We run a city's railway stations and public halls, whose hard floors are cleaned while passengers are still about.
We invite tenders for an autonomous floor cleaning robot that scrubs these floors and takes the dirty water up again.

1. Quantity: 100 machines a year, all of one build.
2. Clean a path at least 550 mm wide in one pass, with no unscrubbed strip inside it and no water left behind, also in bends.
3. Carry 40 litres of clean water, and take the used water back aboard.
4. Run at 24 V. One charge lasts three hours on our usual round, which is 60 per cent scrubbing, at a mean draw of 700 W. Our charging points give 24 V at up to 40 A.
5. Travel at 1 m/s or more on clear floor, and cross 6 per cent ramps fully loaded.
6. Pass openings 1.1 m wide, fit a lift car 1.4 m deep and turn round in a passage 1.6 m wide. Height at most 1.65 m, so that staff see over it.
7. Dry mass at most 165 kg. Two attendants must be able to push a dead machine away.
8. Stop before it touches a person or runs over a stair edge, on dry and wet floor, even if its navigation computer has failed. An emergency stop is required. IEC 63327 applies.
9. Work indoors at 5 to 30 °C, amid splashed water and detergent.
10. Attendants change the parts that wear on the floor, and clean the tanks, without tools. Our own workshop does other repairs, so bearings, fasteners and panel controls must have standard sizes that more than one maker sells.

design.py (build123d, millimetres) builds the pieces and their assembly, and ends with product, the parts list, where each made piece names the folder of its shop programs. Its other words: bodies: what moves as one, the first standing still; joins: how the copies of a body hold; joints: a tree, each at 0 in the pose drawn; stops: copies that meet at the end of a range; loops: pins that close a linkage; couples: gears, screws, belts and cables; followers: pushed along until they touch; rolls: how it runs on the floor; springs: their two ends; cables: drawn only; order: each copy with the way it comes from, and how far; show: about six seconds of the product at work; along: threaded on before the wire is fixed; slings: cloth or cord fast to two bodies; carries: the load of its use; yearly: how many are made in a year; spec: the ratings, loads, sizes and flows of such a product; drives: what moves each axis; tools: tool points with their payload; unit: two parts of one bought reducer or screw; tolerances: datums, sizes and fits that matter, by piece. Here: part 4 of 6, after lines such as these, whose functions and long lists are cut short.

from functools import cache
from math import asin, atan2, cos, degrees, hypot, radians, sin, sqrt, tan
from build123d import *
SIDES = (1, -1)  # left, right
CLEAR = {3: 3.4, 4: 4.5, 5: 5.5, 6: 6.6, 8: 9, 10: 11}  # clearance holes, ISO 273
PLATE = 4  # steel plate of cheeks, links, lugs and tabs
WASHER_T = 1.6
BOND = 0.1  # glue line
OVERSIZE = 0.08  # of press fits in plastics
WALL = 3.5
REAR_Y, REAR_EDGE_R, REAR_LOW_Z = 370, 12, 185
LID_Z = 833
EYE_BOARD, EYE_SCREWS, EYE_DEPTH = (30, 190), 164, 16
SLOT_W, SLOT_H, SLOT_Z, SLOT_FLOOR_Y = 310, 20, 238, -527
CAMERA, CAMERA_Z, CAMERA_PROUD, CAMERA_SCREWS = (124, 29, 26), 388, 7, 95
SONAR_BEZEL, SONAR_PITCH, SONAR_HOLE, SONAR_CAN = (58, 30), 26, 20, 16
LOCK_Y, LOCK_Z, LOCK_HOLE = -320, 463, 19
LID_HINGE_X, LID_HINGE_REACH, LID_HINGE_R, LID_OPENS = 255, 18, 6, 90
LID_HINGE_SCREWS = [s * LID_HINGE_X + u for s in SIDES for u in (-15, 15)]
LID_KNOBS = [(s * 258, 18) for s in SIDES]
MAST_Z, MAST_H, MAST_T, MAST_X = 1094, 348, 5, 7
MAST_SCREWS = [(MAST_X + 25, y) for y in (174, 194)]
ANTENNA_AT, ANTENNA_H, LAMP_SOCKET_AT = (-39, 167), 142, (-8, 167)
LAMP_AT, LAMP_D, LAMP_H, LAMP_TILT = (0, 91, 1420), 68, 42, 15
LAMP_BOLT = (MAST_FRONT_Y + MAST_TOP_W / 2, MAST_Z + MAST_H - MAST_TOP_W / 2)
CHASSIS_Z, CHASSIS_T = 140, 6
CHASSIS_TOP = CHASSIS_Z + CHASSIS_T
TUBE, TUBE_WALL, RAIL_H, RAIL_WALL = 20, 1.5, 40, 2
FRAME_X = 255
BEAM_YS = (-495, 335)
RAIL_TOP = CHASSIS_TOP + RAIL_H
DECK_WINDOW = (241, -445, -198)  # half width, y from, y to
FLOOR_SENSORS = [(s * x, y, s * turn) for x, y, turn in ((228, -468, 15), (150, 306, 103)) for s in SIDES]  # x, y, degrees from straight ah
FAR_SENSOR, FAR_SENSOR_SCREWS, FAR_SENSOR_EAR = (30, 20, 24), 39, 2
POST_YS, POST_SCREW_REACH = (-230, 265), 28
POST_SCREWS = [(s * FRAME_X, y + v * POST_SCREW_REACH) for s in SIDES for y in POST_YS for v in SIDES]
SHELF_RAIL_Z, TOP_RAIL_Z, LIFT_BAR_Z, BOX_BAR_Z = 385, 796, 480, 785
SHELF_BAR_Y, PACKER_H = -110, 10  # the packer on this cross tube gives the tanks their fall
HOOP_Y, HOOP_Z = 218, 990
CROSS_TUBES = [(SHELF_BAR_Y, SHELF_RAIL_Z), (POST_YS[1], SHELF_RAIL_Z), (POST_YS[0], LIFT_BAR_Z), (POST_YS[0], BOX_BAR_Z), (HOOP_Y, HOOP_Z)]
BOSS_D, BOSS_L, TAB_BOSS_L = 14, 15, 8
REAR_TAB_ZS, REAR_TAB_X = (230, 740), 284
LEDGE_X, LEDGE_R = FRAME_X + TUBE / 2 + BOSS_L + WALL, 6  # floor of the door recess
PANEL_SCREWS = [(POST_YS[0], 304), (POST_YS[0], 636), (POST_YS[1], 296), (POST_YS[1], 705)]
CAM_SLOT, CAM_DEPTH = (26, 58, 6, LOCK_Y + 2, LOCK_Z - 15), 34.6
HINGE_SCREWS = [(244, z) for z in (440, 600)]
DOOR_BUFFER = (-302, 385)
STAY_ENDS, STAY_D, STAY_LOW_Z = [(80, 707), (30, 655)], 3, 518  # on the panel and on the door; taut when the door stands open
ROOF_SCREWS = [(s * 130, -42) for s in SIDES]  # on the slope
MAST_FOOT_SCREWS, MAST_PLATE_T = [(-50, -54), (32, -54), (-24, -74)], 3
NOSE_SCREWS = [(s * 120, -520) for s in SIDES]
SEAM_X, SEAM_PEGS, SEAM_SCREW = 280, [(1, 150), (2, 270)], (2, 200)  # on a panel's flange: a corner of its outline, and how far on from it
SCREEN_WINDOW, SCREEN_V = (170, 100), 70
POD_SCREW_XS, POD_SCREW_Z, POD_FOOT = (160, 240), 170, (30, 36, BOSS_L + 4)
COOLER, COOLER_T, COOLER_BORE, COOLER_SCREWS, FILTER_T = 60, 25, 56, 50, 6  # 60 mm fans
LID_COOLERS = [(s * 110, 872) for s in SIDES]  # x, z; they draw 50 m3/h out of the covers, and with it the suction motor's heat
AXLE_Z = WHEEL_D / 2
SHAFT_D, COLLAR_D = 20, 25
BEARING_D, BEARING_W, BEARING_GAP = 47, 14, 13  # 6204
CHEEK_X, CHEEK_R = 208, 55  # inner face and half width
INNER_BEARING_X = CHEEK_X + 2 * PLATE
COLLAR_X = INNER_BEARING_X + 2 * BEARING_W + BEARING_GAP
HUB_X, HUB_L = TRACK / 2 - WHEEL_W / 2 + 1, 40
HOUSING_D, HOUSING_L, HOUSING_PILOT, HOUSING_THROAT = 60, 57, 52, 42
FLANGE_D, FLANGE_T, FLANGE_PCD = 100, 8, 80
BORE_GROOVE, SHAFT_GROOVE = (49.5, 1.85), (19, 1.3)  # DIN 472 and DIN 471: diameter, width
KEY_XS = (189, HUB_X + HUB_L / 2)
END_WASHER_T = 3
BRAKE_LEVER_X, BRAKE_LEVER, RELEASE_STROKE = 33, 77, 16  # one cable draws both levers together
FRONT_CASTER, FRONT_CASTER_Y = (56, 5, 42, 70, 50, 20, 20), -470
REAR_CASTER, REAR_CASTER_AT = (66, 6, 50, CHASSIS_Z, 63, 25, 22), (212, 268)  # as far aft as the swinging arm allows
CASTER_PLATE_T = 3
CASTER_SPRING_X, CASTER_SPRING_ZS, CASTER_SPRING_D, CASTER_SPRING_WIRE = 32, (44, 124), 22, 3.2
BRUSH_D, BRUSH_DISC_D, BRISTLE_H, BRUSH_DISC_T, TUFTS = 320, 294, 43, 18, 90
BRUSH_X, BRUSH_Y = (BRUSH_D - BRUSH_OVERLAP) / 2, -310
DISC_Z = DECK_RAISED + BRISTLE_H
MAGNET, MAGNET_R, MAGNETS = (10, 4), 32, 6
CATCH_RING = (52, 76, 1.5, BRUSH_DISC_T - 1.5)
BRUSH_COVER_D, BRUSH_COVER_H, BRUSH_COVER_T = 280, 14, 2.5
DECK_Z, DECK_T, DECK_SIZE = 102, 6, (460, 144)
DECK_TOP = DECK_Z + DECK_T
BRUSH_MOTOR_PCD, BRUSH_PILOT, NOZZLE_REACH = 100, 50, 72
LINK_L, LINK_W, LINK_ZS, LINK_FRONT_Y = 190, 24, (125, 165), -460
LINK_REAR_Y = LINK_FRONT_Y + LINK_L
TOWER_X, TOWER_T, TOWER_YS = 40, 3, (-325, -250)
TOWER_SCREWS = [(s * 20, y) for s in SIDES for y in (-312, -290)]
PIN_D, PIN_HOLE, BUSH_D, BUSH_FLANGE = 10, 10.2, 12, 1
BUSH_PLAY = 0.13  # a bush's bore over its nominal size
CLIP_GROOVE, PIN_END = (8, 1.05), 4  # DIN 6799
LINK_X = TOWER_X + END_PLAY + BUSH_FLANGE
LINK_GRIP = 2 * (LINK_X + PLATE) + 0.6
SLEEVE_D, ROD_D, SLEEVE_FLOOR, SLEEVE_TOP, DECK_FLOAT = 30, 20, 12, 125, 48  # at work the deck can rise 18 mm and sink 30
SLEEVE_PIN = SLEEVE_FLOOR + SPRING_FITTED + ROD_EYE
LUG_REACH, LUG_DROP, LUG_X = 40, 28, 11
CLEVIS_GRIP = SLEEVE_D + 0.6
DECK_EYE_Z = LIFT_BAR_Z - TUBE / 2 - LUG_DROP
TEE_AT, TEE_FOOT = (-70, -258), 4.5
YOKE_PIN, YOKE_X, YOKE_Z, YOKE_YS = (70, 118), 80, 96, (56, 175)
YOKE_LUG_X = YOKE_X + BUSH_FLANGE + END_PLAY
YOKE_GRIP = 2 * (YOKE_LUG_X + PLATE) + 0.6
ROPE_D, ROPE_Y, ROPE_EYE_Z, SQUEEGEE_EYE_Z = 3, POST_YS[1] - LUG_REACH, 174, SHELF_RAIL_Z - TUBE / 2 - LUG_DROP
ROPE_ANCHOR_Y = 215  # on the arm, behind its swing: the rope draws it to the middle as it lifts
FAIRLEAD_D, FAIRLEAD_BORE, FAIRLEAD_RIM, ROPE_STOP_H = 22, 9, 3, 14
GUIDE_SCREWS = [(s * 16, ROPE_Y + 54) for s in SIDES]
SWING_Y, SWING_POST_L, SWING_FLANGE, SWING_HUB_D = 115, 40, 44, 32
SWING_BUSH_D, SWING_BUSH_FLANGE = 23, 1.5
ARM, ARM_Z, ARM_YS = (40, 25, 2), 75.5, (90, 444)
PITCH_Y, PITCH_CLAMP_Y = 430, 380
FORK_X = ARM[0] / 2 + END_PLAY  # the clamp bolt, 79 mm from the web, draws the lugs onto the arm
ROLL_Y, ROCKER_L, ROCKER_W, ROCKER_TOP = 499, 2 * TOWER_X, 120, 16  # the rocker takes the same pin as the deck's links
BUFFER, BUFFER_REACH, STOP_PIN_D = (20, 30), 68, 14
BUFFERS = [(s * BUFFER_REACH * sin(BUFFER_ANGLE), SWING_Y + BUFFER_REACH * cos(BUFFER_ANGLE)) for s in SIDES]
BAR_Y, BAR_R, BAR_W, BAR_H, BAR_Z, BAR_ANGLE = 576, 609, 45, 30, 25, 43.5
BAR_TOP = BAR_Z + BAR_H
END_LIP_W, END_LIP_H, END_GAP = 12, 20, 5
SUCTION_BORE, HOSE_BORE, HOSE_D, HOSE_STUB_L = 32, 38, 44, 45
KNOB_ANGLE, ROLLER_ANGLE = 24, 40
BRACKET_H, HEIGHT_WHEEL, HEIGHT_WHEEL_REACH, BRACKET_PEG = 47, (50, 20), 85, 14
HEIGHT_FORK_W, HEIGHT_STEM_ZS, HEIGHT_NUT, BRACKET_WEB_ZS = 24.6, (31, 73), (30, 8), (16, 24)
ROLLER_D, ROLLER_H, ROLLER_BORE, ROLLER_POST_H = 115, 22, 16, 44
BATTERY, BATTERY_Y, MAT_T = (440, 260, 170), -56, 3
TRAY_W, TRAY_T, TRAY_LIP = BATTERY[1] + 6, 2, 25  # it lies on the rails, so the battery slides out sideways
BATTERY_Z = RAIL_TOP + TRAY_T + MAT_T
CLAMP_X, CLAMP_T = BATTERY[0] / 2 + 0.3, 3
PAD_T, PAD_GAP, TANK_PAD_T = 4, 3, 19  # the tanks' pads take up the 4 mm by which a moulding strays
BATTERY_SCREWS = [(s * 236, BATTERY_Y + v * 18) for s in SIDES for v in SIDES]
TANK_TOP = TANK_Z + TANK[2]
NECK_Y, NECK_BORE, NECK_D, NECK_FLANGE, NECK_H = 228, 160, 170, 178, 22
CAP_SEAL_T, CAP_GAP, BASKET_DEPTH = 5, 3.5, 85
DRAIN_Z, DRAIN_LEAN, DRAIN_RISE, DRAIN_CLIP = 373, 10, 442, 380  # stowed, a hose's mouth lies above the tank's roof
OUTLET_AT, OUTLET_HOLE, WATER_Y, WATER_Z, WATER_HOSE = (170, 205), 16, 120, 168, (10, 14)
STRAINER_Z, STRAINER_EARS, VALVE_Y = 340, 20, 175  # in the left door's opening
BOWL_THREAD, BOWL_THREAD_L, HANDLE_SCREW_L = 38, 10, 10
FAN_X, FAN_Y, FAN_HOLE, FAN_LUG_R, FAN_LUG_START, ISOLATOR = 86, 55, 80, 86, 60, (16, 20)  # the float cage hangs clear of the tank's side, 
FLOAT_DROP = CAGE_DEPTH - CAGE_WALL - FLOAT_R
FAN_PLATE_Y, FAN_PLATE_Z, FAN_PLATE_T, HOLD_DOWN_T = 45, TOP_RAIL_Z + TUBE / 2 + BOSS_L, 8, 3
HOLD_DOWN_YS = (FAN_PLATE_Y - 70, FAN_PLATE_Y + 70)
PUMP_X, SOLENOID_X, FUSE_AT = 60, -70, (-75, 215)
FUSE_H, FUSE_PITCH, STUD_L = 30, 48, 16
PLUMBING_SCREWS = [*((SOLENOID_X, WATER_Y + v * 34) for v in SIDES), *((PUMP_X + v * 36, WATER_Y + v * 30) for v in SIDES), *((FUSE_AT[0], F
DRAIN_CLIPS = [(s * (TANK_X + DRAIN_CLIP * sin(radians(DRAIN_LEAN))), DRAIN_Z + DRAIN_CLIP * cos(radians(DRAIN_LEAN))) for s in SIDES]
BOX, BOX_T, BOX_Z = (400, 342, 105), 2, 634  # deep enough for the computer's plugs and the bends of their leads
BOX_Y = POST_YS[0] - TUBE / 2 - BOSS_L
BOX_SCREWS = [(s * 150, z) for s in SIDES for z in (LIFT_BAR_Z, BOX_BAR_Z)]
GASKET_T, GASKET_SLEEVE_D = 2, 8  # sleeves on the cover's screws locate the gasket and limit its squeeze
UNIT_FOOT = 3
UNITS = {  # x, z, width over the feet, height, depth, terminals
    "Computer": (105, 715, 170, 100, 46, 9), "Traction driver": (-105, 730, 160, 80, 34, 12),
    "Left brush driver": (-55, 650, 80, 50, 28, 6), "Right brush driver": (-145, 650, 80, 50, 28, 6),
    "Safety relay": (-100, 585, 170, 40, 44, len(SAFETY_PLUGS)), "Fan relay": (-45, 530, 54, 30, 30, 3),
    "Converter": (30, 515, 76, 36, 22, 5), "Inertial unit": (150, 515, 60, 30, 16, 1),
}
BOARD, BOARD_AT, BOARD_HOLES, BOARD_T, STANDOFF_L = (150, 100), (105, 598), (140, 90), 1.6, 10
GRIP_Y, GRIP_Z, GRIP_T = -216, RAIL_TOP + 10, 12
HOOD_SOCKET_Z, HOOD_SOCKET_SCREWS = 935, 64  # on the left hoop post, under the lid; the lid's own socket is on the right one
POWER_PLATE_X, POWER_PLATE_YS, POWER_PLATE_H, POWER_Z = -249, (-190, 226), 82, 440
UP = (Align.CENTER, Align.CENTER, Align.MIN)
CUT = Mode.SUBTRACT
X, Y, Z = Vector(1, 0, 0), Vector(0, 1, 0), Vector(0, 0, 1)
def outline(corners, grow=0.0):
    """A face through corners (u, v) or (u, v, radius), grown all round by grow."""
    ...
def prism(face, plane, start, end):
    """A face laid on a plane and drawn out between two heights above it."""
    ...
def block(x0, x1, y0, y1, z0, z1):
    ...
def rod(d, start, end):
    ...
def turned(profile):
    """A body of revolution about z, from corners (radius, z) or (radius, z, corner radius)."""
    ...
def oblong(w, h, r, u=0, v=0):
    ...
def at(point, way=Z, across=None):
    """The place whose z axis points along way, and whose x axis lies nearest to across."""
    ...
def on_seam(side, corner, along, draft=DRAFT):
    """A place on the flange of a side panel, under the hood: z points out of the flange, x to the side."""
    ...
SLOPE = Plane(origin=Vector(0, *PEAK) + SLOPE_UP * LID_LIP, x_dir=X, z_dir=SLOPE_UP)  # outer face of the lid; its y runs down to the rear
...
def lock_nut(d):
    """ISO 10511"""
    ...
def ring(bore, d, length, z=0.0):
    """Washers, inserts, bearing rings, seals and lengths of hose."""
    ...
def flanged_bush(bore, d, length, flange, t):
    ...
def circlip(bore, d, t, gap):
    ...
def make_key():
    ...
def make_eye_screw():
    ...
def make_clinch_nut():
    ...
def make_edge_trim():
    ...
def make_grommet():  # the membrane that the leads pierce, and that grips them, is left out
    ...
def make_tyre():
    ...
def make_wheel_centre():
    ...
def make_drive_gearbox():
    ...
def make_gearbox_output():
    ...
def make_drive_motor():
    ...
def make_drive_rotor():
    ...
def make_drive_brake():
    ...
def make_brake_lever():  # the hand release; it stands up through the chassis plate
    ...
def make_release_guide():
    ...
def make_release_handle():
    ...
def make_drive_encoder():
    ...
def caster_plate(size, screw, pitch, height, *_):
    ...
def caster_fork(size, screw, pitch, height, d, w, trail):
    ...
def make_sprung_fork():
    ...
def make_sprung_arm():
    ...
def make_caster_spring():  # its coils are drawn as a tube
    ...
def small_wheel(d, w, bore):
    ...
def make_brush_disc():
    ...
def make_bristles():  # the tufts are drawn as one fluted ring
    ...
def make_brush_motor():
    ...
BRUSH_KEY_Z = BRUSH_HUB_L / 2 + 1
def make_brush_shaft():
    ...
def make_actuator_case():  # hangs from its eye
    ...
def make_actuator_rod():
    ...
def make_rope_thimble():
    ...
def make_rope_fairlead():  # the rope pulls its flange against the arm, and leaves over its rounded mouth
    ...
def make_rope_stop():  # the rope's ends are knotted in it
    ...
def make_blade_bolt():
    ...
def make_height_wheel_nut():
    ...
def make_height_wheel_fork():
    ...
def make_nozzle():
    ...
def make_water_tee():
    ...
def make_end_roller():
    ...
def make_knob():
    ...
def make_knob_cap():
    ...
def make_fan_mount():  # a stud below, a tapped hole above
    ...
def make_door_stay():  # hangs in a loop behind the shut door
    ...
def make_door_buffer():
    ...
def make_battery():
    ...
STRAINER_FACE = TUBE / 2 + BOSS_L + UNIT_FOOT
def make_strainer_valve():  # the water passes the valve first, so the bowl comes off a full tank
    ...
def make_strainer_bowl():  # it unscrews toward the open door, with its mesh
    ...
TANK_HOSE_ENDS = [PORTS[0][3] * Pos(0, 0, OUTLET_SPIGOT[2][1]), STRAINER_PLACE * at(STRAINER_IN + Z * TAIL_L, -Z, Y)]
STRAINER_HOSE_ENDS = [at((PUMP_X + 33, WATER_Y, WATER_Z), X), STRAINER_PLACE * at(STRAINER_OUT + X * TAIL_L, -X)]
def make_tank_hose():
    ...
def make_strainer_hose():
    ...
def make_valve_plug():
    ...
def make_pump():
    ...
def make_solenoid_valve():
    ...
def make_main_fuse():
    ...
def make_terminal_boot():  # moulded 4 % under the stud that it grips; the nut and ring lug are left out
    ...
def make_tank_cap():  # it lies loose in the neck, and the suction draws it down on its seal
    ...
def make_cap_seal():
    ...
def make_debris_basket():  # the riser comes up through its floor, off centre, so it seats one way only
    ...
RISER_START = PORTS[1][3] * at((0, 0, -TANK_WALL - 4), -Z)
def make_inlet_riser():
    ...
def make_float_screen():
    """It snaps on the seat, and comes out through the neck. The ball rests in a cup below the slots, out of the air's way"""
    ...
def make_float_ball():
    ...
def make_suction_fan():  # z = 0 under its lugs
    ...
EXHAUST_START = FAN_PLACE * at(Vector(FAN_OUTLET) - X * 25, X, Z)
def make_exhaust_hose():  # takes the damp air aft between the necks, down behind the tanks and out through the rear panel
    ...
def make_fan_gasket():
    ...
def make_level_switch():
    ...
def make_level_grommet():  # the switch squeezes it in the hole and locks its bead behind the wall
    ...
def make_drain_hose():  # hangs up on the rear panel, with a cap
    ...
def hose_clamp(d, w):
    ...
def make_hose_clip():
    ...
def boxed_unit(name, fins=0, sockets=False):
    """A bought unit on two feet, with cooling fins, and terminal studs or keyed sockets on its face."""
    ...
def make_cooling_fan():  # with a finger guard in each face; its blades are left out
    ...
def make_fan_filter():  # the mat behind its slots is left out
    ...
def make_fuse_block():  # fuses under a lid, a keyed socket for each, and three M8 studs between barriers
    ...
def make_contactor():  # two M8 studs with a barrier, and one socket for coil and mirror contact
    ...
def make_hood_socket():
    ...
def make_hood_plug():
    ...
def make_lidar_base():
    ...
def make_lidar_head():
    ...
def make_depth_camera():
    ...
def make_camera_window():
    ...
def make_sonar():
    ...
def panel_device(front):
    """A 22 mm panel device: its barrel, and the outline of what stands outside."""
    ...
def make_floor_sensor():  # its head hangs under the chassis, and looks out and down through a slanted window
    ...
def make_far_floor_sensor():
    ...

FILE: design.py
def make_stop_button():
    return round_piece([(0, 18), (13, 18), (20, 22), (20, 31, 4), (0, 33)])


def make_stop_contacts():
    with BuildPart() as contacts:
        Cylinder(15, 24, align=UP)
        add(block(-15, 15, -10, 10, 22, 46))
        Cylinder(11, 22, align=UP, mode=CUT)
    return contacts.part


ISOLATOR_STUDS = [Vector(0, s * 15, -50) for s in SIDES]


def make_isolator():  # it stands behind the panel, with two M8 studs
    with BuildPart() as switch:
        add([rod(22, (0, 0, 0), (0, 0, 14)), prism(oblong(46, 56, 8), Plane.XY, -34, 0), block(-16, 16, -1.5, 1.5, -52, -34)])
        add([rod(8, stud + Z * STUD_L, stud) for stud in ISOLATOR_STUDS])
        add(rod(5, (0, 0, 0), (0, 0, 14)), mode=CUT)
    return switch.part


def make_isolator_key():  # with its captive screw
    with BuildPart() as key:
        add([rod(5, (0, 0, 14 - HANDLE_SCREW_L), (0, 0, 14)), rod(18, (0, 0, 14), (0, 0, 20)), prism(oblong(12, 46, 5), Plane.XY, 19, 36)])
    return key.part


def make_key_switch():
    with BuildPart() as switch:
        add([panel_device([(14.5, 0), (13, 9), (0, 9)]), prism(oblong(20, 26, 6, 0, 20), Plane.YZ, -1, 1)])
    return switch.part


def make_screen():
    w, h = SCREEN_WINDOW
    with BuildPart() as screen:
        add([prism(oblong(w + 16, h + 16, 8), Plane.XY, 0, 3), prism(oblong(w - 1, h - 1, 5), Plane.XY, -24, 0)])
        add(prism(oblong(154, 86, 1), Plane.XY, 2.5, 3), mode=CUT)
    return screen.part


def torque_hinge_half(way):
    """The lower (-1) or upper (1) leaf of a lid hinge; the pin lies along x."""
    r = LID_HINGE_R
    with BuildPart() as half:
        add(block(-25, 25, -r, 3 - r, way * (r + 0.5), way * 27))
        for x0, x1 in ((-25, -10.1), (10.1, 25)) if way < 0 else ((-10, 10),):
            add([rod(2 * r - 0.4, (x0, 0, 0), (x1, 0, 0)), block(x0, x1, -r, 3 - r, way * 1.5, way * 10)])
        if way < 0:
            add([rod(5, (-20, 0, 0), (20, 0, 0)), block(-25, -19, 0, 11, -2, 3)])  # pin; stop
        else:
            add(rod(5.06, (-20, 0, 0), (20, 0, 0)), mode=CUT)
        add([rod(CLEAR[5], (x - LID_HINGE_X, -r, way * LID_HINGE_REACH), (x - LID_HINGE_X, 0, way * LID_HINGE_REACH)) for x in LID_HINGE_SCREWS[:2]], mode=CUT)
    return half.part


def make_lid_knob():
    return round_piece([*shank(5, 12), (5, 0), (3.5, 8), (7, 11), (7, 16, 2), (0, 16)])


def make_lock_body():
    return round_piece([(6.05, 4), (12.2, 4), (12.2, 10), (16, 10, 1.5), (16.5, 0), (LOCK_HOLE / 2, 0), (LOCK_HOLE / 2, -24), (6.05, -24)])


def make_lock_barrel():
    with BuildPart() as barrel:
        add(turned([(0, 11), (12, 11, 1), (12, 4.1), (6, 4.1), (6, -24.1), (7.5, -24.1), (7.5, -CAM_DEPTH), (3, -CAM_DEPTH), (3, -CAM_DEPTH - 11), (0, -CAM_DEPTH - 11)]))
        add(block(-3.5, 3.5, -3.5, 3.5, -CAM_DEPTH - 1.8, -CAM_DEPTH))
        add(block(-1.2, 1.2, -9, 9, 6, 11), mode=CUT)  # slot for the key
    return barrel.part


def make_lock_cam():
    return flat_piece(oblong(42, 16, 7, 12, 0), 2, windows=[oblong(7.1, 7.1, 0)])


LAMP_PLACE = Pos(LAMP_AT) * Rot(-LAMP_TILT, 0, 0)


def make_warning_lamp():
    r = LAMP_D / 2
    bolt = Vector(0, *LAMP_BOLT) - Vector(LAMP_AT)
    with BuildPart() as lamp:
        add(turned([(0, 0), (r, 0), (r - 1, LAMP_H, r - 3), (0, LAMP_H)]).moved(Rot(-LAMP_TILT, 0, 0)))
        add(prism(outline([(26, -2), (bolt.Y + 9, bolt.Z - 12, 6), (bolt.Y + 9, bolt.Z + 14, 6), (26, 26)]), Plane.YZ, -MAST_X, MAST_X))
        add(rod(6, bolt - X * MAST_X, bolt + X * MAST_X), mode=CUT)
    return lamp.part


def make_lamp_lens():
    return round_piece([(0, 0), (0, -9), (LAMP_D / 2 - 14, -8, 20), (LAMP_D / 2 - 3, 0)])


def make_antenna():
    return round_piece([*shank(10, 9), (8, 0), (7, 6), (6.5, 55), (4, 100), (3.5, ANTENNA_H, 3), (0, ANTENNA_H)])


def make_lamp_plug():
    return round_piece([*shank(10, 9), (8, 0), (8, 3), (6, 4), (6, 12), (8, 13), (8, 30), (4, 36), (0, 36)])


# ======================================================================== Assembly
def across(x, y=0.0, z=0.0):
    """Stands a flat piece upright: its outline lies in y and z, its thickness runs from x toward +x."""
    return at((x, y, z), X)


def either_side(x, y=0.0, z=0.0):
    """Two upright plates whose inner faces lie x from the middle."""
    return [across(x, y, z), across(-x - PLATE, y, z)]


def outward(x, y, z):
    return [at((s * x, y, z), X * s) for s in SIDES]


def on_rear(x, z, out=0.0):
    return at((x, REAR_Y + out, z), Y)


def raised(places, z):
    return [place * Pos(0, 0, z) for place in places]


def placed(piece, places, z=0.0):
    return [place * piece for place in raised(places, z)]


FLIP = Rot(180, 0, 0)
LINK_PINS = [(y, z) for z in LINK_ZS for y in (LINK_FRONT_Y, LINK_REAR_Y)]
CLEVIS_PINS = [(LINK_REAR_Y, DECK_EYE_Z), (LINK_REAR_Y, LINK_ZS[1] + SLEEVE_PIN), (ROPE_Y, SQUEEGEE_EYE_Z)]

BRACKETS = [BAR_CENTRE * Pos(on_arc(s * KNOB_ANGLE, 0, BAR_TOP + PLATE).position) for s in SIDES]
HEIGHT_AXLES = [place * at((0, HEIGHT_WHEEL_REACH, HEIGHT_AXLE_Z), X * s) for s, place in zip(SIDES, BRACKETS)]
ROLLERS = [BAR_CENTRE * on_arc(s * ROLLER_ANGLE, 0, BAR_TOP) for s in SIDES]
HOSE_STUB_PLACE = BAR_CENTRE * on_arc(0, 0, BAR_TOP + PLATE)
SWING_PLACE = RAISED * Pos(0, SWING_Y, YOKE_Z - PLATE)
ROLL_ENDS = [RAISED * at((0, ROLL_Y, ARM_Z), Y * -s, X * s) for s in SIDES]
FLOOR_SENSOR_PLACES = [Pos(x, y, CHASSIS_Z) * Rot(0, 0, turn) * FLIP for x, y, turn in FLOOR_SENSORS]
TERMINAL_BOOTS = [  # x runs along the lead: the main fuse's inlet and outlet, and the main switch's
    *(Pos(FUSE_AT[0] + s * FUSE_PITCH / 2, FUSE_AT[1], CHASSIS_TOP + FUSE_H + STUD_L) * Rot(0, 0, 90 * s) for s in (-1, 1)),
    *(REAR_PLACES["isolator"] * Pos(stud - Z * WALL) * FLIP for stud in ISOLATOR_STUDS),
]
ROPE_PIN_ENDS = [at((0, ROPE_Y, ROPE_EYE_Z), Y * s, -X) for s in SIDES]
THIMBLES = raised(ROPE_PIN_ENDS, (ROD_D + CLEVIS_GRIP) / 4)
FAIRLEAD = RAISED * Pos(0, ROPE_ANCHOR_Y, ARM_Z - ARM[1] / 2)
COOLERS = [*(on_rear(*p, -WALL) * FLIP for p in LID_COOLERS), *(BOX_PLACE * place for place in BOX_COOLER_PLACES)]  # z runs from the wall through the fan
LID_HINGES = [Pos(s * LID_HINGE_X, REAR_Y + LID_HINGE_R, LID_Z) for s in SIDES]
BLADE_BOLT_PLACES = [BAR_CENTRE * seat for seat in BLADE_SEATS]
CASTER_SIZES = (FRONT_CASTER, REAR_CASTER, REAR_CASTER)

if __name__ == "__main__":
    here = Location()
    bosses = [
        *(Pos(s * LIDAR_BOSS_X, BEAM_YS[0], RAIL_TOP) for s in SIDES),
        *(at((s * (FRAME_X + TUBE / 2), y, z), X * s) for s in SIDES for y, z in PANEL_SCREWS),
        *(Pos(s * FRAME_X, y, FAN_PLATE_Z - BOSS_L) for s in SIDES for y in HOLD_DOWN_YS),
        *(across(FRAME_X + TUBE / 2, WATER_Y + s * STRAINER_EARS, SHELF_RAIL_Z) for s in SIDES),
        *(at((x, BOX_Y + BOSS_L, z), -Y) for x, z in BOX_SCREWS),
        *(at((*p, RAIL_TOP), -Z) for p in BATTERY_SCREWS),
        *(at((s * x, BEAM_YS[1] + TUBE / 2, POD_SCREW_Z), Y) for s in SIDES for x in POD_SCREW_XS),
    ]
    tab_bosses = [*(on_rear(s * REAR_TAB_X, z) * FLIP for s in SIDES for z in REAR_TAB_ZS), *(SLOPE.location * Pos(*p, -MAST_PLATE_T) * FLIP for p in ROOF_SCREWS)]
    panel_screws = [place * Pos(0, 0, BOSS_L + WALL) for place in bosses[2:10]] + [on_rear(s * REAR_TAB_X, z) for s in SIDES for z in REAR_TAB_ZS] + [at((*p, CHASSIS_Z), -Z) for p in NOSE_SCREWS]
    roof_screws = [SLOPE.location * Pos(*p) for p in ROOF_SCREWS]
    frame_screws = [place * Pos(0, 0, BOSS_L + HOLD_DOWN_T) for place in bosses[:2]]
    frame_screws += raised(bosses[10:14], BOSS_L + FAN_PLATE_T) + raised(bosses[14:16], BOSS_L + UNIT_FOOT)
    frame_screws += [in_box(*p) for p in BOX_SCREWS] + [Pos(*p, RAIL_TOP + TRAY_T + CLAMP_T) for p in BATTERY_SCREWS] + raised(bosses[24:], POD_FOOT[2])
    motor_screws = [place * at((*p, DECK_Z - BRUSH_COVER_T), -Z) for place in BRUSHES for p in ring_of(BRUSH_MOTOR_PCD / 2, 4, 45)]
    shaft_ends = [*(axle * Pos(0, 0, HUB_X + HUB_L) for axle in AXLES), *(place * at((0, 0, DISC_Z), -Z) for place in BRUSHES), SWING_PLACE * Pos(0, 0, -SWING_POST_L) * FLIP]
    bearings = [axle * Pos(0, 0, x) for axle in AXLES for x in (INNER_BEARING_X, COLLAR_X - BEARING_W)]
    gearmotors = [at((s * CHEEK_X, 0, AXLE_Z), X * s) for s in SIDES]
    clips = [place for grip, pins in ((LINK_GRIP, LINK_PINS), (CLEVIS_GRIP, CLEVIS_PINS), (YOKE_GRIP, [YOKE_PIN])) for pin in pins for place in outward(grip / 2, *pin)]
    clips += [end * Pos(0, 0, LINK_GRIP / 2) * Rot(0, 0, -90) for end in ROLL_ENDS] + raised(ROPE_PIN_ENDS, CLEVIS_GRIP / 2)
    pivot_bushes = [place for pin in LINK_PINS for place in outward(LINK_X - BUSH_FLANGE, *pin)]
    pivot_bushes += [place * FLIP for place in outward(YOKE_X + BUSH_FLANGE, *YOKE_PIN) + raised(ROLL_ENDS, ROCKER_L / 2 + BUSH_FLANGE)]
    pitch_bolts = [RAISED * across(0, y, ARM_Z) for y in (PITCH_Y, PITCH_CLAMP_Y)]
    box_lid_screws = [BOX_PLACE * Pos(*p, BOX[2]) for p in BOX_LID_SCREWS]
    lid_fan_holes, box_fan_holes = ([place * Pos(*p) for place in pair for p in square_of(COOLER_SCREWS)] for pair in (COOLERS[:2], COOLERS[2:]))
    socket_screws = [socket * Pos(s * HOOD_SOCKET_SCREWS / 2, 0) for socket in (HOOD_SOCKET, LID_SOCKET) for s in SIDES]
    pump_hose_ends = [across(SOLENOID_X + 40, WATER_Y, WATER_Z), at((PUMP_X - 33, WATER_Y, WATER_Z), -X)]
    hinge_screws = [on_rear(x, LID_Z + v * LID_HINGE_REACH) for v in (-1, 1) for x in LID_HINGE_SCREWS] + [on_rear(*p) for p in DRAIN_CLIPS] + outward(LEDGE_X, *STAY_ENDS[0])
    lid_knobs = [SLOPE.location * Pos(*p) for p in LID_KNOBS]
    behind = lambda *places: raised([place * FLIP for place in places], WALL)
    panel_nuts = [REAR_PLACES["isolator"], *behind(REAR_PLACES["charger"], *LID_PLACES.values(), REAR_PLACES["release"]), *(Pos(x, y, CHASSIS_TOP) for x, y, _ in FLOOR_SENSORS), *behind(*REAR_SONAR_PLACES), *raised(behind(*SPIN_SONAR_PLACES), 0.02)]  # the side panels are crowned
    mast_inserts = [Pos(*p, MAST_Z) for p in MAST_SCREWS]
    foot_inserts = [SLOPE.location * Pos(*p) * FLIP for p in MAST_FOOT_SCREWS]
    post_inserts = [at((s * LEDGE_X, *p), X * -s) for s in SIDES for p in HINGE_SCREWS]
    stay_inserts = [place * FLIP for place in outward(LEDGE_X + STAY_D, *STAY_ENDS[1])]
    assembly = Compound(children=[
        # Chassis
        Pos(0, 0, CHASSIS_Z) * make_chassis_plate(),  # Chassis plate-1
        *placed(make_chassis_rail(), [at((s * FRAME_X, RAIL_START, RAIL_TOP - RAIL_H / 2), Y) for s in SIDES]),  # Chassis rail
        *placed(make_chassis_beam(), [across(-FRAME_X - TUBE / 2, y, RAIL_TOP - RAIL_H / 2) for y in BEAM_YS]),  # Chassis beam
        *placed(make_drive_cheek(), either_side(CHEEK_X, 0, AXLE_Z)),  # Drive cheek
        *placed(make_drive_gusset(), [Rot(0, 0, turn) * at((0, y, 0), -Y) for turn in (0, 180) for y in (CHEEK_R, PLATE - CHEEK_R)]),  # Drive gusset
        *placed(make_nose_cheek(), either_side(TOWER_X - PLATE)),  # Nose cheek
        Pos(0, FRONT_CASTER_Y, FRONT_CASTER[3]) * make_caster_seat(),  # Caster seat-1
        *placed(make_yoke_lug(), either_side(YOKE_LUG_X, *YOKE_PIN)),  # Yoke lug
        Pos(0, DECK_WINDOW[2], CHASSIS_Z) * make_edge_trim(),  # Edge trim-1
        # Upper frame
        *placed(make_post_foot(), [Pos(s * FRAME_X, y, RAIL_TOP) for s in SIDES for y in POST_YS]),  # Post foot
        *placed(make_post(), [Pos(s * FRAME_X, y, RAIL_TOP + PLATE) for s in SIDES for y in POST_YS]),  # Post
        *placed(make_side_rail(), [at((s * FRAME_X, POST_YS[0] + TUBE / 2, z), Y, -Z) for s in SIDES for z in (SHELF_RAIL_Z, TOP_RAIL_Z)]),  # Side rail
        *placed(make_cross_tube(), [at((TUBE / 2 - FRAME_X, *p), X, -Z) for p in CROSS_TUBES]),  # Cross tube
        *placed(make_hoop_post(), [Pos(s * FRAME_X, HOOP_Y, TOP_RAIL_Z + TUBE / 2) for s in SIDES]),  # Hoop post
        *placed(make_actuator_lug(), either_side(LUG_X, *CLEVIS_PINS[0]) + either_side(LUG_X, *CLEVIS_PINS[2])),  # Actuator lug
        *placed(make_weld_boss(), bosses),  # Weld boss
        *placed(make_tab_boss(), raised(tab_bosses, WALL + PLATE) + raised(socket_screws, -TAB_BOSS_L)),  # Tab boss
        *placed(make_rear_tab(), [Pos(0, 0, z) * Rot(0, turn, 0) for turn in (0, 180) for z in REAR_TAB_ZS]),  # Rear tab
        *placed(make_roof_tab(), [Pos(x, 0, 0) for x, _ in ROOF_SCREWS]),  # Roof tab
        *placed(make_seam_tab(), [on_seam(s, *SEAM_SCREW, 0) for s in SIDES]),  # Seam tab
        at((TUBE - FRAME_X, SHELF_BAR_Y, SHELF_RAIL_Z + (TUBE + PACKER_H) / 2), X, -Z) * make_shelf_packer(),  # Shelf packer-1
        SHELF_PLACE * make_tank_shelf(),  # Tank shelf-1
        across(POWER_PLATE_X) * make_power_plate(),  # Power plate-1
        *placed(cap_screw(6, 55), [Pos(*p, RAIL_TOP + PLATE + WASHER_T) for p in POST_SCREWS]),  # Post screw
        # Wheel drives
        *placed(make_bearing_housing(), AXLES, CHEEK_X + PLATE),  # Bearing housing
        *placed(make_wheel_shaft(), AXLES),  # Wheel shaft
        *placed(ring(SHAFT_D, 28.6, BEARING_W), bearings),  # Bearing inner ring
        *placed(ring(28.7, BEARING_D, BEARING_W), bearings),  # Bearing outer ring
        *placed(make_inner_spacer(), AXLES, INNER_BEARING_X + BEARING_W),  # Inner spacer
        *placed(make_outer_spacer(), AXLES, INNER_BEARING_X + BEARING_W),  # Outer spacer
        *placed(circlip(SHAFT_GROOVE[0], 24.4, 1.2, 3), AXLES, INNER_BEARING_X - 1.2),  # Shaft circlip
        *placed(circlip(41, BORE_GROOVE[0], 1.75, 8), AXLES, COLLAR_X),  # Bore circlip
        *placed(ring(COLLAR_D, BEARING_D, 7), AXLES, CHEEK_X + PLATE + HOUSING_L - 8),  # Lip seal
        *placed(make_key(), [*(axle * Pos(0, 0, x) for axle in AXLES for x in KEY_XS), *(place * Pos(0, 0, DISC_Z + BRUSH_KEY_Z) for place in BRUSHES)]),  # Key
        *placed(make_wheel_centre(), AXLES, HUB_X),  # Wheel centre
        *placed(make_tyre(), AXLES, HUB_X),  # Tyre
        *placed(ring(9, 28, END_WASHER_T), shaft_ends),  # End washer
        *placed(button_screw(8, 20), shaft_ends, END_WASHER_T),  # End screw
        *placed(make_drive_gearbox(), gearmotors),  # Drive gearbox
        *placed(make_gearbox_output(), gearmotors),  # Gearbox output
        *placed(make_drive_motor(), gearmotors),  # Drive motor
        *placed(make_drive_rotor(), gearmotors),  # Drive rotor
        *placed(make_drive_brake(), gearmotors),  # Drive brake
        *placed(make_drive_encoder(), gearmotors),  # Drive encoder
        *placed(make_brake_lever(), [Pos(s * BRAKE_LEVER_X, 0, AXLE_Z) for s in SIDES]),  # Brake lever
        *placed(cap_screw(8, 25), [axle * Pos(*p, CHEEK_X + PLATE + FLANGE_T) for axle in AXLES for p in ring_of(FLANGE_PCD / 2, 4, 45)]),  # Drive screw
        # Casters
        CASTERS[0] * caster_plate(*FRONT_CASTER),  # Front caster plate-1
        CASTERS[0] * caster_fork(*FRONT_CASTER),  # Front caster fork-1
        CASTERS[0] * across(0, FRONT_CASTER[6], FRONT_CASTER[4] / 2) * small_wheel(*FRONT_CASTER[4:6], 8.1),  # Front caster wheel-1
        *placed(caster_plate(*REAR_CASTER), CASTERS[1:]),  # Rear caster plate
        *placed(make_sprung_fork(), CASTERS[1:]),  # Rear caster fork
        *placed(make_sprung_arm(), CASTERS[1:]),  # Rear caster arm
        *placed(make_caster_spring(), [place * Pos(s * CASTER_SPRING_X, 0) for place in CASTERS[1:] for s in SIDES], CASTER_SPRING_ZS[0]),  # Rear caster spring
        *placed(small_wheel(*REAR_CASTER[4:6], 8.1), [place * across(0, REAR_CASTER[6], REAR_CASTER[4] / 2) for place in CASTERS[1:]]),  # Rear caster wheel
        *placed(button_screw(5, 10), [*(CASTERS[0] * at((*p, FRONT_CASTER[3] - CASTER_PLATE_T), -Z) for p in square_of(FRONT_CASTER[2])), Pos(*TEE_AT, DECK_TOP + TEE_FOOT), *(Pos(*p, CHASSIS_TOP + UNIT_FOOT) for p in PLUMBING_SCREWS), *(place * Pos(0, 0, UNIT_FOOT) for place in FAN_LUGS)]),  # Small screw
        *placed(button_screw(6, 10), [*(place * at((*p, CHASSIS_Z - CASTER_PLATE_T), -Z) for place in CASTERS[1:] for p in square_of(REAR_CASTER[2])), *(Pos(*p, DECK_TOP + TOWER_T) for p in TOWER_SCREWS), *(Pos(*p, CHASSIS_TOP + CLAMP_T) for p in GUIDE_SCREWS), *raised(socket_screws, UNIT_FOOT)]),  # Plate screw
        # Brush deck and its lift
        Pos(0, 0, DECK_Z) * make_deck_plate(),  # Deck plate-1
        here * make_deck_tower(),  # Deck tower-1
        *placed(make_brush_cover(), BRUSHES, DECK_Z),  # Brush cover
        *placed(make_brush_motor(), BRUSHES, DECK_TOP),  # Brush motor
        *placed(make_brush_shaft(), BRUSHES, DISC_Z),  # Brush motor shaft
        *placed(make_brush_hub(), BRUSHES, DISC_Z),  # Brush hub
        *placed(rod(MAGNET[0], (0, 0, 0), (0, 0, MAGNET[1])), [place * Pos(*p, DISC_Z + BRUSH_DISC_T) for place in BRUSHES for p in ring_of(MAGNET_R, MAGNETS, 30)]),  # Magnet
        *placed(make_brush_disc(), BRUSHES, DISC_Z),  # Brush disc
        *placed(ring(*CATCH_RING), BRUSHES, DISC_Z),  # Catch ring
        *placed(make_bristles(), BRUSHES, DISC_Z),  # Bristles
        *placed(make_nozzle(), [Pos(s * (BRUSH_X - NOZZLE_REACH), BRUSH_Y, DECK_TOP) for s in SIDES]),  # Water nozzle
        Pos(*TEE_AT, DECK_TOP) * make_water_tee(),  # Water tee-1
        *placed(make_deck_link(), [place for z in LINK_ZS for place in either_side(LINK_X, LINK_FRONT_Y + LINK_L / 2, z)]),  # Deck link
        *placed(make_link_tie(), [across(-LINK_TIE[2] / 2, LINK_FRONT_Y + LINK_L / 2, z) for z in LINK_ZS]),  # Link tie
        *placed(flanged_bush(PIN_D + BUSH_PLAY, BUSH_D + OVERSIZE, BUSH_FLANGE + PLATE, 18, BUSH_FLANGE), pivot_bushes),  # Pivot bush
        *placed(make_link_pin(), [across(0, *pin) for pin in LINK_PINS] + ROLL_ENDS[:1]),  # Link pin
        *placed(make_clevis_pin(), [across(0, *pin) for pin in CLEVIS_PINS] + ROPE_PIN_ENDS[:1]),  # Clevis pin
        across(0, *YOKE_PIN) * make_yoke_pin(),  # Yoke pin-1
        *placed(circlip(CLIP_GROOVE[0], 16, 1, 6.9), clips),  # Pin clip
        Pos(0, *LINK_PINS[3]) * make_spring_sleeve(),  # Spring sleeve-1
        Pos(0, *LINK_PINS[3]) * Pos(0, 0, SLEEVE_FLOOR) * make_deck_spring(),  # Deck spring-1
        *placed(make_sleeve_spacer(), outward(SLEEVE_D / 2 + 0.3, *LINK_PINS[3])),  # Sleeve spacer
        *placed(make_actuator_case(), [Pos(0, *CLEVIS_PINS[k]) for k in (0, 2)]),  # Lift actuator
        *placed(make_actuator_rod(), [Pos(0, *CLEVIS_PINS[1]), Pos(0, ROPE_Y, ROPE_EYE_Z) * Rot(0, 0, 90)]),  # Actuator rod
        # Squeegee
        RAISED * make_yoke(),  # Yoke-1
        *placed(make_rope_thimble(), THIMBLES),  # Rope thimble
        FAIRLEAD * make_rope_fairlead(),  # Rope fairlead-1
        FAIRLEAD * Pos(0, 0, -FAIRLEAD_RIM) * make_rope_stop(),  # Rope stop-1
        SWING_PLACE * Pos(0, 0, PLATE) * make_swing_post(),  # Swing post-1
        *placed(make_stop_pin(), stop_pins := [RAISED * Pos(*p, YOKE_Z - BUFFER[1]) for p in BUFFERS]),  # Stop pin
        *placed(ring(STOP_PIN_D + BOND, *BUFFER), stop_pins),  # Swing buffer
        *placed(flanged_bush(SHAFT_D + BUSH_PLAY, SWING_BUSH_D + OVERSIZE, 11.5, 30, SWING_BUSH_FLANGE), [SWING_PLACE * Pos(0, 0, -SWING_POST_L), SWING_PLACE * Pos(0, 0, -0.3) * FLIP]),  # Swing bush
        SWING_PLACE * Pos(0, 0, SWING_BUSH_FLANGE - SWING_POST_L) * make_swing_hub(),  # Swing hub-1
        RAISED * at((0, ARM_YS[0], ARM_Z), Y) * make_squeegee_arm(),  # Squeegee arm-1
        *placed(make_pitch_lug(), [RAISED * place for place in either_side(FORK_X, PITCH_Y, ARM_Z)]),  # Pitch lug
        *placed(cap_screw(8, 60), pitch_bolts, FORK_X + PLATE),  # Pitch bolt
        *placed(lock_nut(8), [place * FLIP for place in pitch_bolts], FORK_X + PLATE),  # Pitch nut
        ROLL_ENDS[0] * Pos(0, 0, ROCKER_L / 2 - PLATE) * make_rocker_web(),  # Rocker web-1
        ROLL_ENDS[1] * Pos(0, 0, ROCKER_L / 2 - PLATE) * make_rocker_plate(),  # Rocker plate-1
        *placed(make_roll_lug(), ROLL_ENDS, LINK_X),  # Roll lug
        BAR_CENTRE * Pos(0, 0, BAR_TOP) * make_squeegee_carrier(),  # Squeegee carrier-1
        HOSE_STUB_PLACE * make_hose_stub(),  # Hose stub-1
        BAR_CENTRE * make_squeegee_bar(),  # Squeegee bar-1
        BAR_CENTRE * make_front_blade(),  # Front blade-1
        BAR_CENTRE * make_rear_blade(),  # Rear blade-1
        BAR_CENTRE * make_front_strap(),  # Front strap-1
        BAR_CENTRE * make_rear_strap(),  # Rear strap-1
        *placed(make_end_lip(), [BAR_CENTRE * Pos(0, 0, BAR_Z - END_LIP_H), BAR_CENTRE * Pos(0, 0, BAR_Z) * Rot(0, 180, 0)]),  # End lip
        *placed(make_blade_bolt(), BLADE_BOLT_PLACES),  # Blade bolt
        *placed(make_wheel_bracket(), BRACKETS),  # Wheel bracket
        *placed(small_wheel(*HEIGHT_WHEEL, 6.2), HEIGHT_AXLES),  # Height wheel
        *placed(make_height_wheel_fork(), stems := [place * Pos(0, HEIGHT_WHEEL_REACH) for place in BRACKETS], HEIGHT_AXLE_Z),  # Height wheel fork
        *placed(make_height_wheel_nut(), [stem * Pos(0, 0, z) * turn for stem in stems for z, turn in zip(BRACKET_WEB_ZS, (FLIP, here))]),  # Height wheel nut
        *placed(make_roller_post(), ROLLERS),  # Roller post
        *placed(make_end_roller(), ROLLERS, ROLLER_POST_H),  # End roller
        *placed(make_knob(), knobs := [*(place * Pos(0, 0, BRACKET_H) for place in BRACKETS), *(place * Pos(0, 0, ROLLER_POST_TOP) for place in ROLLERS)]),  # Knob
        *placed(make_knob_cap(), knobs),  # Knob cap
        # Battery
        Pos(0, BATTERY_Y, RAIL_TOP) * make_battery_tray(),  # Battery tray-1
        Pos(0, BATTERY_Y, RAIL_TOP + TRAY_T) * make_battery_mat(),  # Battery mat-1
        Pos(0, BATTERY_Y, BATTERY_Z) * make_battery(),  # Battery-1
        *placed(make_battery_clamp(), [Pos(0, BATTERY_Y, RAIL_TOP + TRAY_T) * Rot(0, 0, turn) for turn in (0, 180)]),  # Battery clamp
        *placed(make_battery_pad(), [Pos(s * (CLAMP_X - 20), BATTERY_Y, BATTERY_Z + BATTERY[2] + PAD_GAP - PAD_T) * Rot(0, 0, 90) for s in SIDES]),  # Battery pad
        Pos(0, 0, GRIP_Z) * make_cable_grip(),  # Cable grip-1
        Pos(*FUSE_AT, CHASSIS_TOP) * make_main_fuse(),  # Main fuse-1
        *placed(make_terminal_boot(), TERMINAL_BOOTS),  # Terminal boot
        Pos(0, ROPE_Y, CHASSIS_TOP) * make_actuator_guide(),  # Actuator guide-1
        # Water and air
        TANKS[0] * make_clean_tank(),  # Clean tank-1
        TANKS[1] * make_recovery_tank(),  # Recovery tank-1
        *placed(make_tank_neck(), necks := [ports[0] for ports in PORTS]),  # Tank neck
        *placed(make_tank_cap(), necks, NECK_H + CAP_GAP),  # Tank cap
        *placed(make_cap_seal(), necks, NECK_H + CAP_GAP),  # Cap seal
        necks[1] * Pos(0, 0, 2) * make_debris_basket(),  # Debris basket-1
        *placed(make_drain_spigot(), drains := [ports[1] for ports in PORTS]),  # Drain spigot
        *placed(make_drain_hose(), [Pos(place.position) * Rot(0, s * DRAIN_LEAN, 0) for s, place in zip(SIDES, drains)]),  # Drain hose
        *placed(hose_clamp(HOSE_D, 10), drains, 40),  # Drain clamp
        *placed(make_hose_clip(), [Pos(x, REAR_Y, z) * Rot(0, s * DRAIN_LEAN, 0) for s, (x, z) in zip(SIDES, DRAIN_CLIPS)]),  # Hose clip
        *placed(make_level_switch(), [ports[2] for ports in PORTS]),  # Level switch
        *placed(make_level_grommet(), [ports[2] for ports in PORTS]),  # Level grommet
        PORTS[0][3] * make_outlet_spigot(),  # Outlet spigot-1
        PORTS[1][3] * make_inlet_spigot(),  # Inlet spigot-1
        here * make_inlet_riser(),  # Inlet riser-1
        PORTS[1][4] * make_float_seat(),  # Float seat-1
        PORTS[1][4] * make_float_screen(),  # Float screen-1
        PORTS[1][4] * Pos(0, 0, -FLOAT_DROP) * make_float_ball(),  # Float ball-1
        PORTS[1][4] * Pos(0, 0, SEAT_FLANGE[1]) * make_fan_gasket(),  # Fan gasket-1
        *placed(make_tank_pad(), [Pos(s * 170, y, TANK_TOP) for s in SIDES for y in HOLD_DOWN_YS]),  # Tank pad
        Pos(0, 0, FAN_PLATE_Z) * make_fan_plate(),  # Fan plate-1
        *placed(make_fan_mount(), FAN_LUGS, -ISOLATOR[1]),  # Fan mount
        FAN_PLACE * make_suction_fan(),  # Suction fan-1

        here * make_exhaust_hose(),  # Exhaust hose-1
        *placed(hose_clamp(HOSE_D, 10), [RISER_START, EXHAUST_START], 4),  # Air clamp
        STRAINER_PLACE * make_strainer_valve(),  # Strainer valve-1
        STRAINER_PLACE * across(STRAINER_FACE) * make_strainer_bowl(),  # Strainer bowl-1
        Pos(FRAME_X, VALVE_Y, STRAINER_Z) * make_valve_plug(),  # Valve plug-1
        Pos(PUMP_X, WATER_Y, CHASSIS_TOP) * make_pump(),  # Pump-1
        Pos(SOLENOID_X, WATER_Y, CHASSIS_TOP) * make_solenoid_valve(),  # Solenoid valve-1
        here * make_tank_hose(),  # Tank hose-1
        here * make_strainer_hose(),  # Strainer hose-1
        pump_hose_ends[0] * ring(*WATER_HOSE, 57),  # Pump hose-1
        *placed(hose_clamp(WATER_HOSE[1], 7), TANK_HOSE_ENDS + STRAINER_HOSE_ENDS + pump_hose_ends, 3),  # Water clamp
        # Electronics
        BOX_PLACE * make_electronics_box(),  # Electronics box-1
        BOX_PLACE * Pos(0, 0, BOX[2] + GASKET_T) * make_box_cover(),  # Box cover-1
        BOX_PLACE * Pos(0, 0, BOX[2] + GASKET_T) * FLIP * make_box_gasket(),  # Box gasket-1
        *placed(ring(5.3, GASKET_SLEEVE_D, GASKET_T), box_lid_screws),  # Gasket sleeve
        *placed(make_cooling_fan(), COOLERS),  # Cooling fan
        *placed(make_fan_filter(), COOLERS[2:], COOLER_T),  # Fan filter
        *placed(button_screw(4, 40), behind(*lid_fan_holes) + raised(box_fan_holes, COOLER_T + FILTER_T)),  # Fan screw
        *placed(lock_nut(4), raised(lid_fan_holes, COOLER_T) + raised([place * FLIP for place in box_fan_holes], BOX_T)),  # Fan nut
        *placed(make_grommet(), [BOX_PLACE * place for place in GROMMET_PLACES]),  # Grommet
        *placed(make_clinch_nut(), [place * FLIP for place in box_lid_screws] + [in_box(*p) * FLIP for p in UNIT_SCREWS], BOX_T),  # Clinch nut
        *placed(ring(3, 4.2, STANDOFF_L), [in_box(*p, -BOX_T) for p in BOARD_SCREWS]),  # Standoff
        in_box(*BOARD_AT, STANDOFF_L - BOX_T) * make_control_board(),  # Control board-1
        in_box(*UNITS["Computer"][:2]) * boxed_unit("Computer", fins=14, sockets=True),  # Computer-1
        in_box(*UNITS["Traction driver"][:2]) * boxed_unit("Traction driver", fins=12),  # Traction driver-1
        *placed(boxed_unit("Left brush driver", fins=5), [in_box(*UNITS[f"{side} brush driver"][:2]) for side in ("Left", "Right")]),  # Brush driver
        in_box(*UNITS["Safety relay"][:2]) * boxed_unit("Safety relay", sockets=True),  # Safety relay-1
        in_box(*UNITS["Fan relay"][:2]) * boxed_unit("Fan relay"),  # Fan relay-1
        in_box(*UNITS["Converter"][:2]) * boxed_unit("Converter", sockets=True),  # Converter-1
        in_box(*UNITS["Inertial unit"][:2]) * boxed_unit("Inertial unit", sockets=True),  # Inertial unit-1
        POWER_PLACES["Fuse block"] * make_fuse_block(),  # Fuse block-1
        *placed(make_contactor(), [POWER_PLACES[f"Contactor {k}"] for k in (1, 2)]),  # Contactor
        POWER_PLACES["Charge relay"] * boxed_unit("Fan relay"),  # Charge relay-1
        HOOD_SOCKET * make_hood_socket(),  # Hood socket-1
        HOOD_SOCKET * make_hood_plug(),  # Hood plug-1
        LID_SOCKET * make_hood_socket(),  # Lid socket-1
        LID_SOCKET * make_hood_plug(),  # Lid plug-1
        *placed(make_floor_sensor(), FLOOR_SENSOR_PLACES),  # Floor sensor
        *placed(button_screw(4, 8), [*(in_box(*p, UNIT_FOOT) for p in UNIT_SCREWS), *raised(box_lid_screws, GASKET_T + BOX_T), *(CAMERA_BACK * Pos(s * CAMERA_SCREWS / 2, 0, -4) * FLIP for s in SIDES), *raised(POWER_SCREWS, UNIT_FOOT)]),  # Unit screw
        *placed(cap_screw(3, 8), [*(in_box(*p, STANDOFF_L - BOX_T + BOARD_T) for p in BOARD_SCREWS), *(at((u, LIDAR_Y + v, LIDAR_Z - HOLD_DOWN_T), -Z) for u, v in square_of(LIDAR_SCREWS))]),  # Board screw
        Pos(0, LIDAR_Y, LIDAR_Z - HOLD_DOWN_T) * make_lidar_plate(),  # Lidar plate-1
        Pos(0, LIDAR_Y, LIDAR_Z) * make_lidar_base(),  # Lidar-1
        Pos(0, LIDAR_Y, SLOT_Z) * make_lidar_head(),  # Lidar window-1
        # Hood
        here * make_hood(),  # Hood-1
        here * make_visor(),  # Visor-1
        here * make_visor_seal(),  # Visor seal-1
        here * make_left_nose_block(),  # Left nose block-1
        here * make_right_nose_block(),  # Right nose block-1
        here * make_left_lower_seam_block(),  # Left lower seam block-1
        here * make_left_upper_seam_block(),  # Left upper seam block-1
        here * make_right_lower_seam_block(),  # Right lower seam block-1
        here * make_right_upper_seam_block(),  # Right upper seam block-1
        *placed(ring(6, 7, 12, -12), [at((*p, CHASSIS_TOP), -Z) for p in NOSE_SCREWS]),  # Nose insert
        *placed(make_eye_lens(), EYE_PLACES),  # Eye lens
        *placed(make_eye_board(), EYE_PLACES, -EYE_DEPTH - BOARD_T),  # Eye board
        *placed(make_eye_screw(), [place * Pos(0, s * EYE_SCREWS / 2) * FLIP for place in EYE_PLACES for s in SIDES], EYE_DEPTH + BOARD_T),  # Eye screw
        here * make_far_sensor_holder(),  # Far sensor holder-1
        *placed(make_far_floor_sensor(), FAR_SENSOR_PLACES),  # Far floor sensor
        *placed(make_eye_screw(), [place * Pos(s * FAR_SENSOR_SCREWS / 2, 0) * FLIP for place in FAR_SENSOR_PLACES for s in SIDES], FAR_SENSOR_EAR),  # Sensor screw
        here * make_camera_holder(),  # Camera holder-1
        CAMERA_BACK * make_depth_camera(),  # Depth camera-1
        CAMERA_BACK * make_camera_window(),  # Camera window-1
        *placed(make_sonar_bezel(), SONAR_PLACES),  # Sonar bezel
        *placed(make_sonar(), SONAR_PLACES),  # Sonar
        *placed(ring(SONAR_CAN - 3, SONAR_CAN, 12.5, -10), [place * Pos(s * SONAR_PITCH / 2, 0) for place in SONAR_PLACES for s in SIDES]),  # Sonar can
        STOP_PLACE * panel_device([(15, 0), (15, 8), (13, 10), (13, 18), (0, 18)]),  # Stop button collar-1
        STOP_PLACE * make_stop_button(),  # Stop button-1
        STOP_PLACE * FLIP * Pos(0, 0, WALL) * make_stop_contacts(),  # Stop contacts-1
        # Mast
        here * make_mast_foot(),  # Mast foot-1
        SLOPE.location * Pos(0, 0, -WALL - MAST_PLATE_T) * make_mast_plate(),  # Mast plate-1
        *placed(ring(5, 6, 10, -10), mast_inserts + foot_inserts + post_inserts + stay_inserts),  # Insert
        *placed(button_screw(5, 16), raised(mast_inserts, MAST_T) + raised(foot_inserts, WALL + MAST_PLATE_T)),  # Mast screw
        *placed(ring(10, 11, 10, -10), [Pos(*p, MAST_Z) for p in (ANTENNA_AT, LAMP_SOCKET_AT)]),  # Socket insert
        Pos(0, 0, MAST_Z) * make_mast(),  # Mast-1
        Pos(LAMP_AT) * make_warning_lamp(),  # Warning lamp-1
        LAMP_PLACE * make_lamp_lens(),  # Lamp lens-1
        across(MAST_X + MAST_T, *LAMP_BOLT) * button_screw(6, 16),  # Lamp screw-1
        Pos(*ANTENNA_AT, MAST_Z) * make_antenna(),  # Antenna-1
        Pos(*LAMP_SOCKET_AT, MAST_Z) * make_lamp_plug(),  # Lamp plug-1
        # Rear panel and lid
        here * make_rear_panel(),  # Rear panel-1
        here * make_left_switch_housing(),  # Left switch housing-1
        here * make_right_switch_housing(),  # Right switch housing-1
        *placed(panel_device([(14, 0), (14, 3, 1), (8, 3), (8, 2.5), (0, 2.5)]), REAR_SONAR_PLACES + SPIN_SONAR_PLACES),  # Rear sonar
        REAR_PLACES["isolator"] * Pos(0, 0, -WALL) * make_isolator(),  # Main switch-1
        REAR_PLACES["isolator"] * Pos(0, 0, -WALL) * make_isolator_key(),  # Main switch handle-1
        REAR_PLACES["charger"] * panel_device([(17, 0), (17, 12, 2), (9, 12), (9, 2), (0, 2)]),  # Charge socket-1
        REAR_PLACES["charger"] * round_piece([(17, 3), (19.5, 3), (19.5, 15, 3), (0, 15), (0, 12), (17, 12)]),  # Charge cap-1
        LID_PLACES["key"] * make_key_switch(),  # Key switch-1
        LID_PLACES["reset"] * panel_device([(14.5, 0), (13, 8), (11, 8), (11, 10, 1), (0, 10)]),  # Reset button-1
        REAR_PLACES["release"] * make_release_guide(),  # Release guide-1
        REAR_PLACES["release"] * make_release_handle(),  # Release handle-1
        *placed(ring(22, 30, 6), panel_nuts),  # Panel nut
        here * make_lid(),  # Lid-1
        SLOPE.location * Pos(0, SCREEN_V) * make_screen(),  # Touch screen-1
        *placed(make_lid_knob(), lid_knobs),  # Lid knob
        *placed(torque_hinge_half(-1), LID_HINGES),  # Lid hinge base
        *placed(torque_hinge_half(1), LID_HINGES),  # Lid hinge leaf
        # Side panels and doors
        here * make_left_panel(),  # Left panel-1
        here * make_right_panel(),  # Right panel-1
        *placed(button_screw(5, 10), [on_seam(s, *SEAM_SCREW) for s in SIDES]),  # Seam screw
        here * make_left_door(),  # Left door-1
        here * make_right_door(),  # Right door-1
        here * make_left_hinge_post(),  # Left hinge post-1
        here * make_right_hinge_post(),  # Right hinge post-1
        here * make_left_hinge_leaf(),  # Left hinge leaf-1
        here * make_right_hinge_leaf(),  # Right hinge leaf-1
        *placed(round_piece([(0, 0), *ring_profile(0, 3, 30, 0.3)[1:5], (0, 30)]), [place * Pos(0, 0, z) for place in HINGE_PLACES for z in (0, HINGE_L - 30)]),  # Hinge pin
        *placed(make_door_buffer(), outward(LEDGE_X, *DOOR_BUFFER)),  # Door buffer
        here * make_left_stay_block(),  # Left stay block-1
        here * make_right_stay_block(),  # Right stay block-1
        *placed(make_door_stay(), [across(s * (LEDGE_X + STAY_D / 2)) for s in SIDES]),  # Door stay
        *placed(button_screw(5, 12), raised(post_inserts, WALL) + raised(stay_inserts, STAY_D)),  # Insert screw
        *placed(make_lock_body(), LOCK_PLACES),  # Lock body
        *placed(ring(LOCK_HOLE, 25, 4), [place * FLIP for place in LOCK_PLACES], WALL),  # Lock nut
        *placed(make_lock_barrel(), LOCK_PLACES),  # Lock barrel
        *placed(make_lock_cam(), LOCK_PLACES, -CAM_DEPTH - 2),  # Lock cam
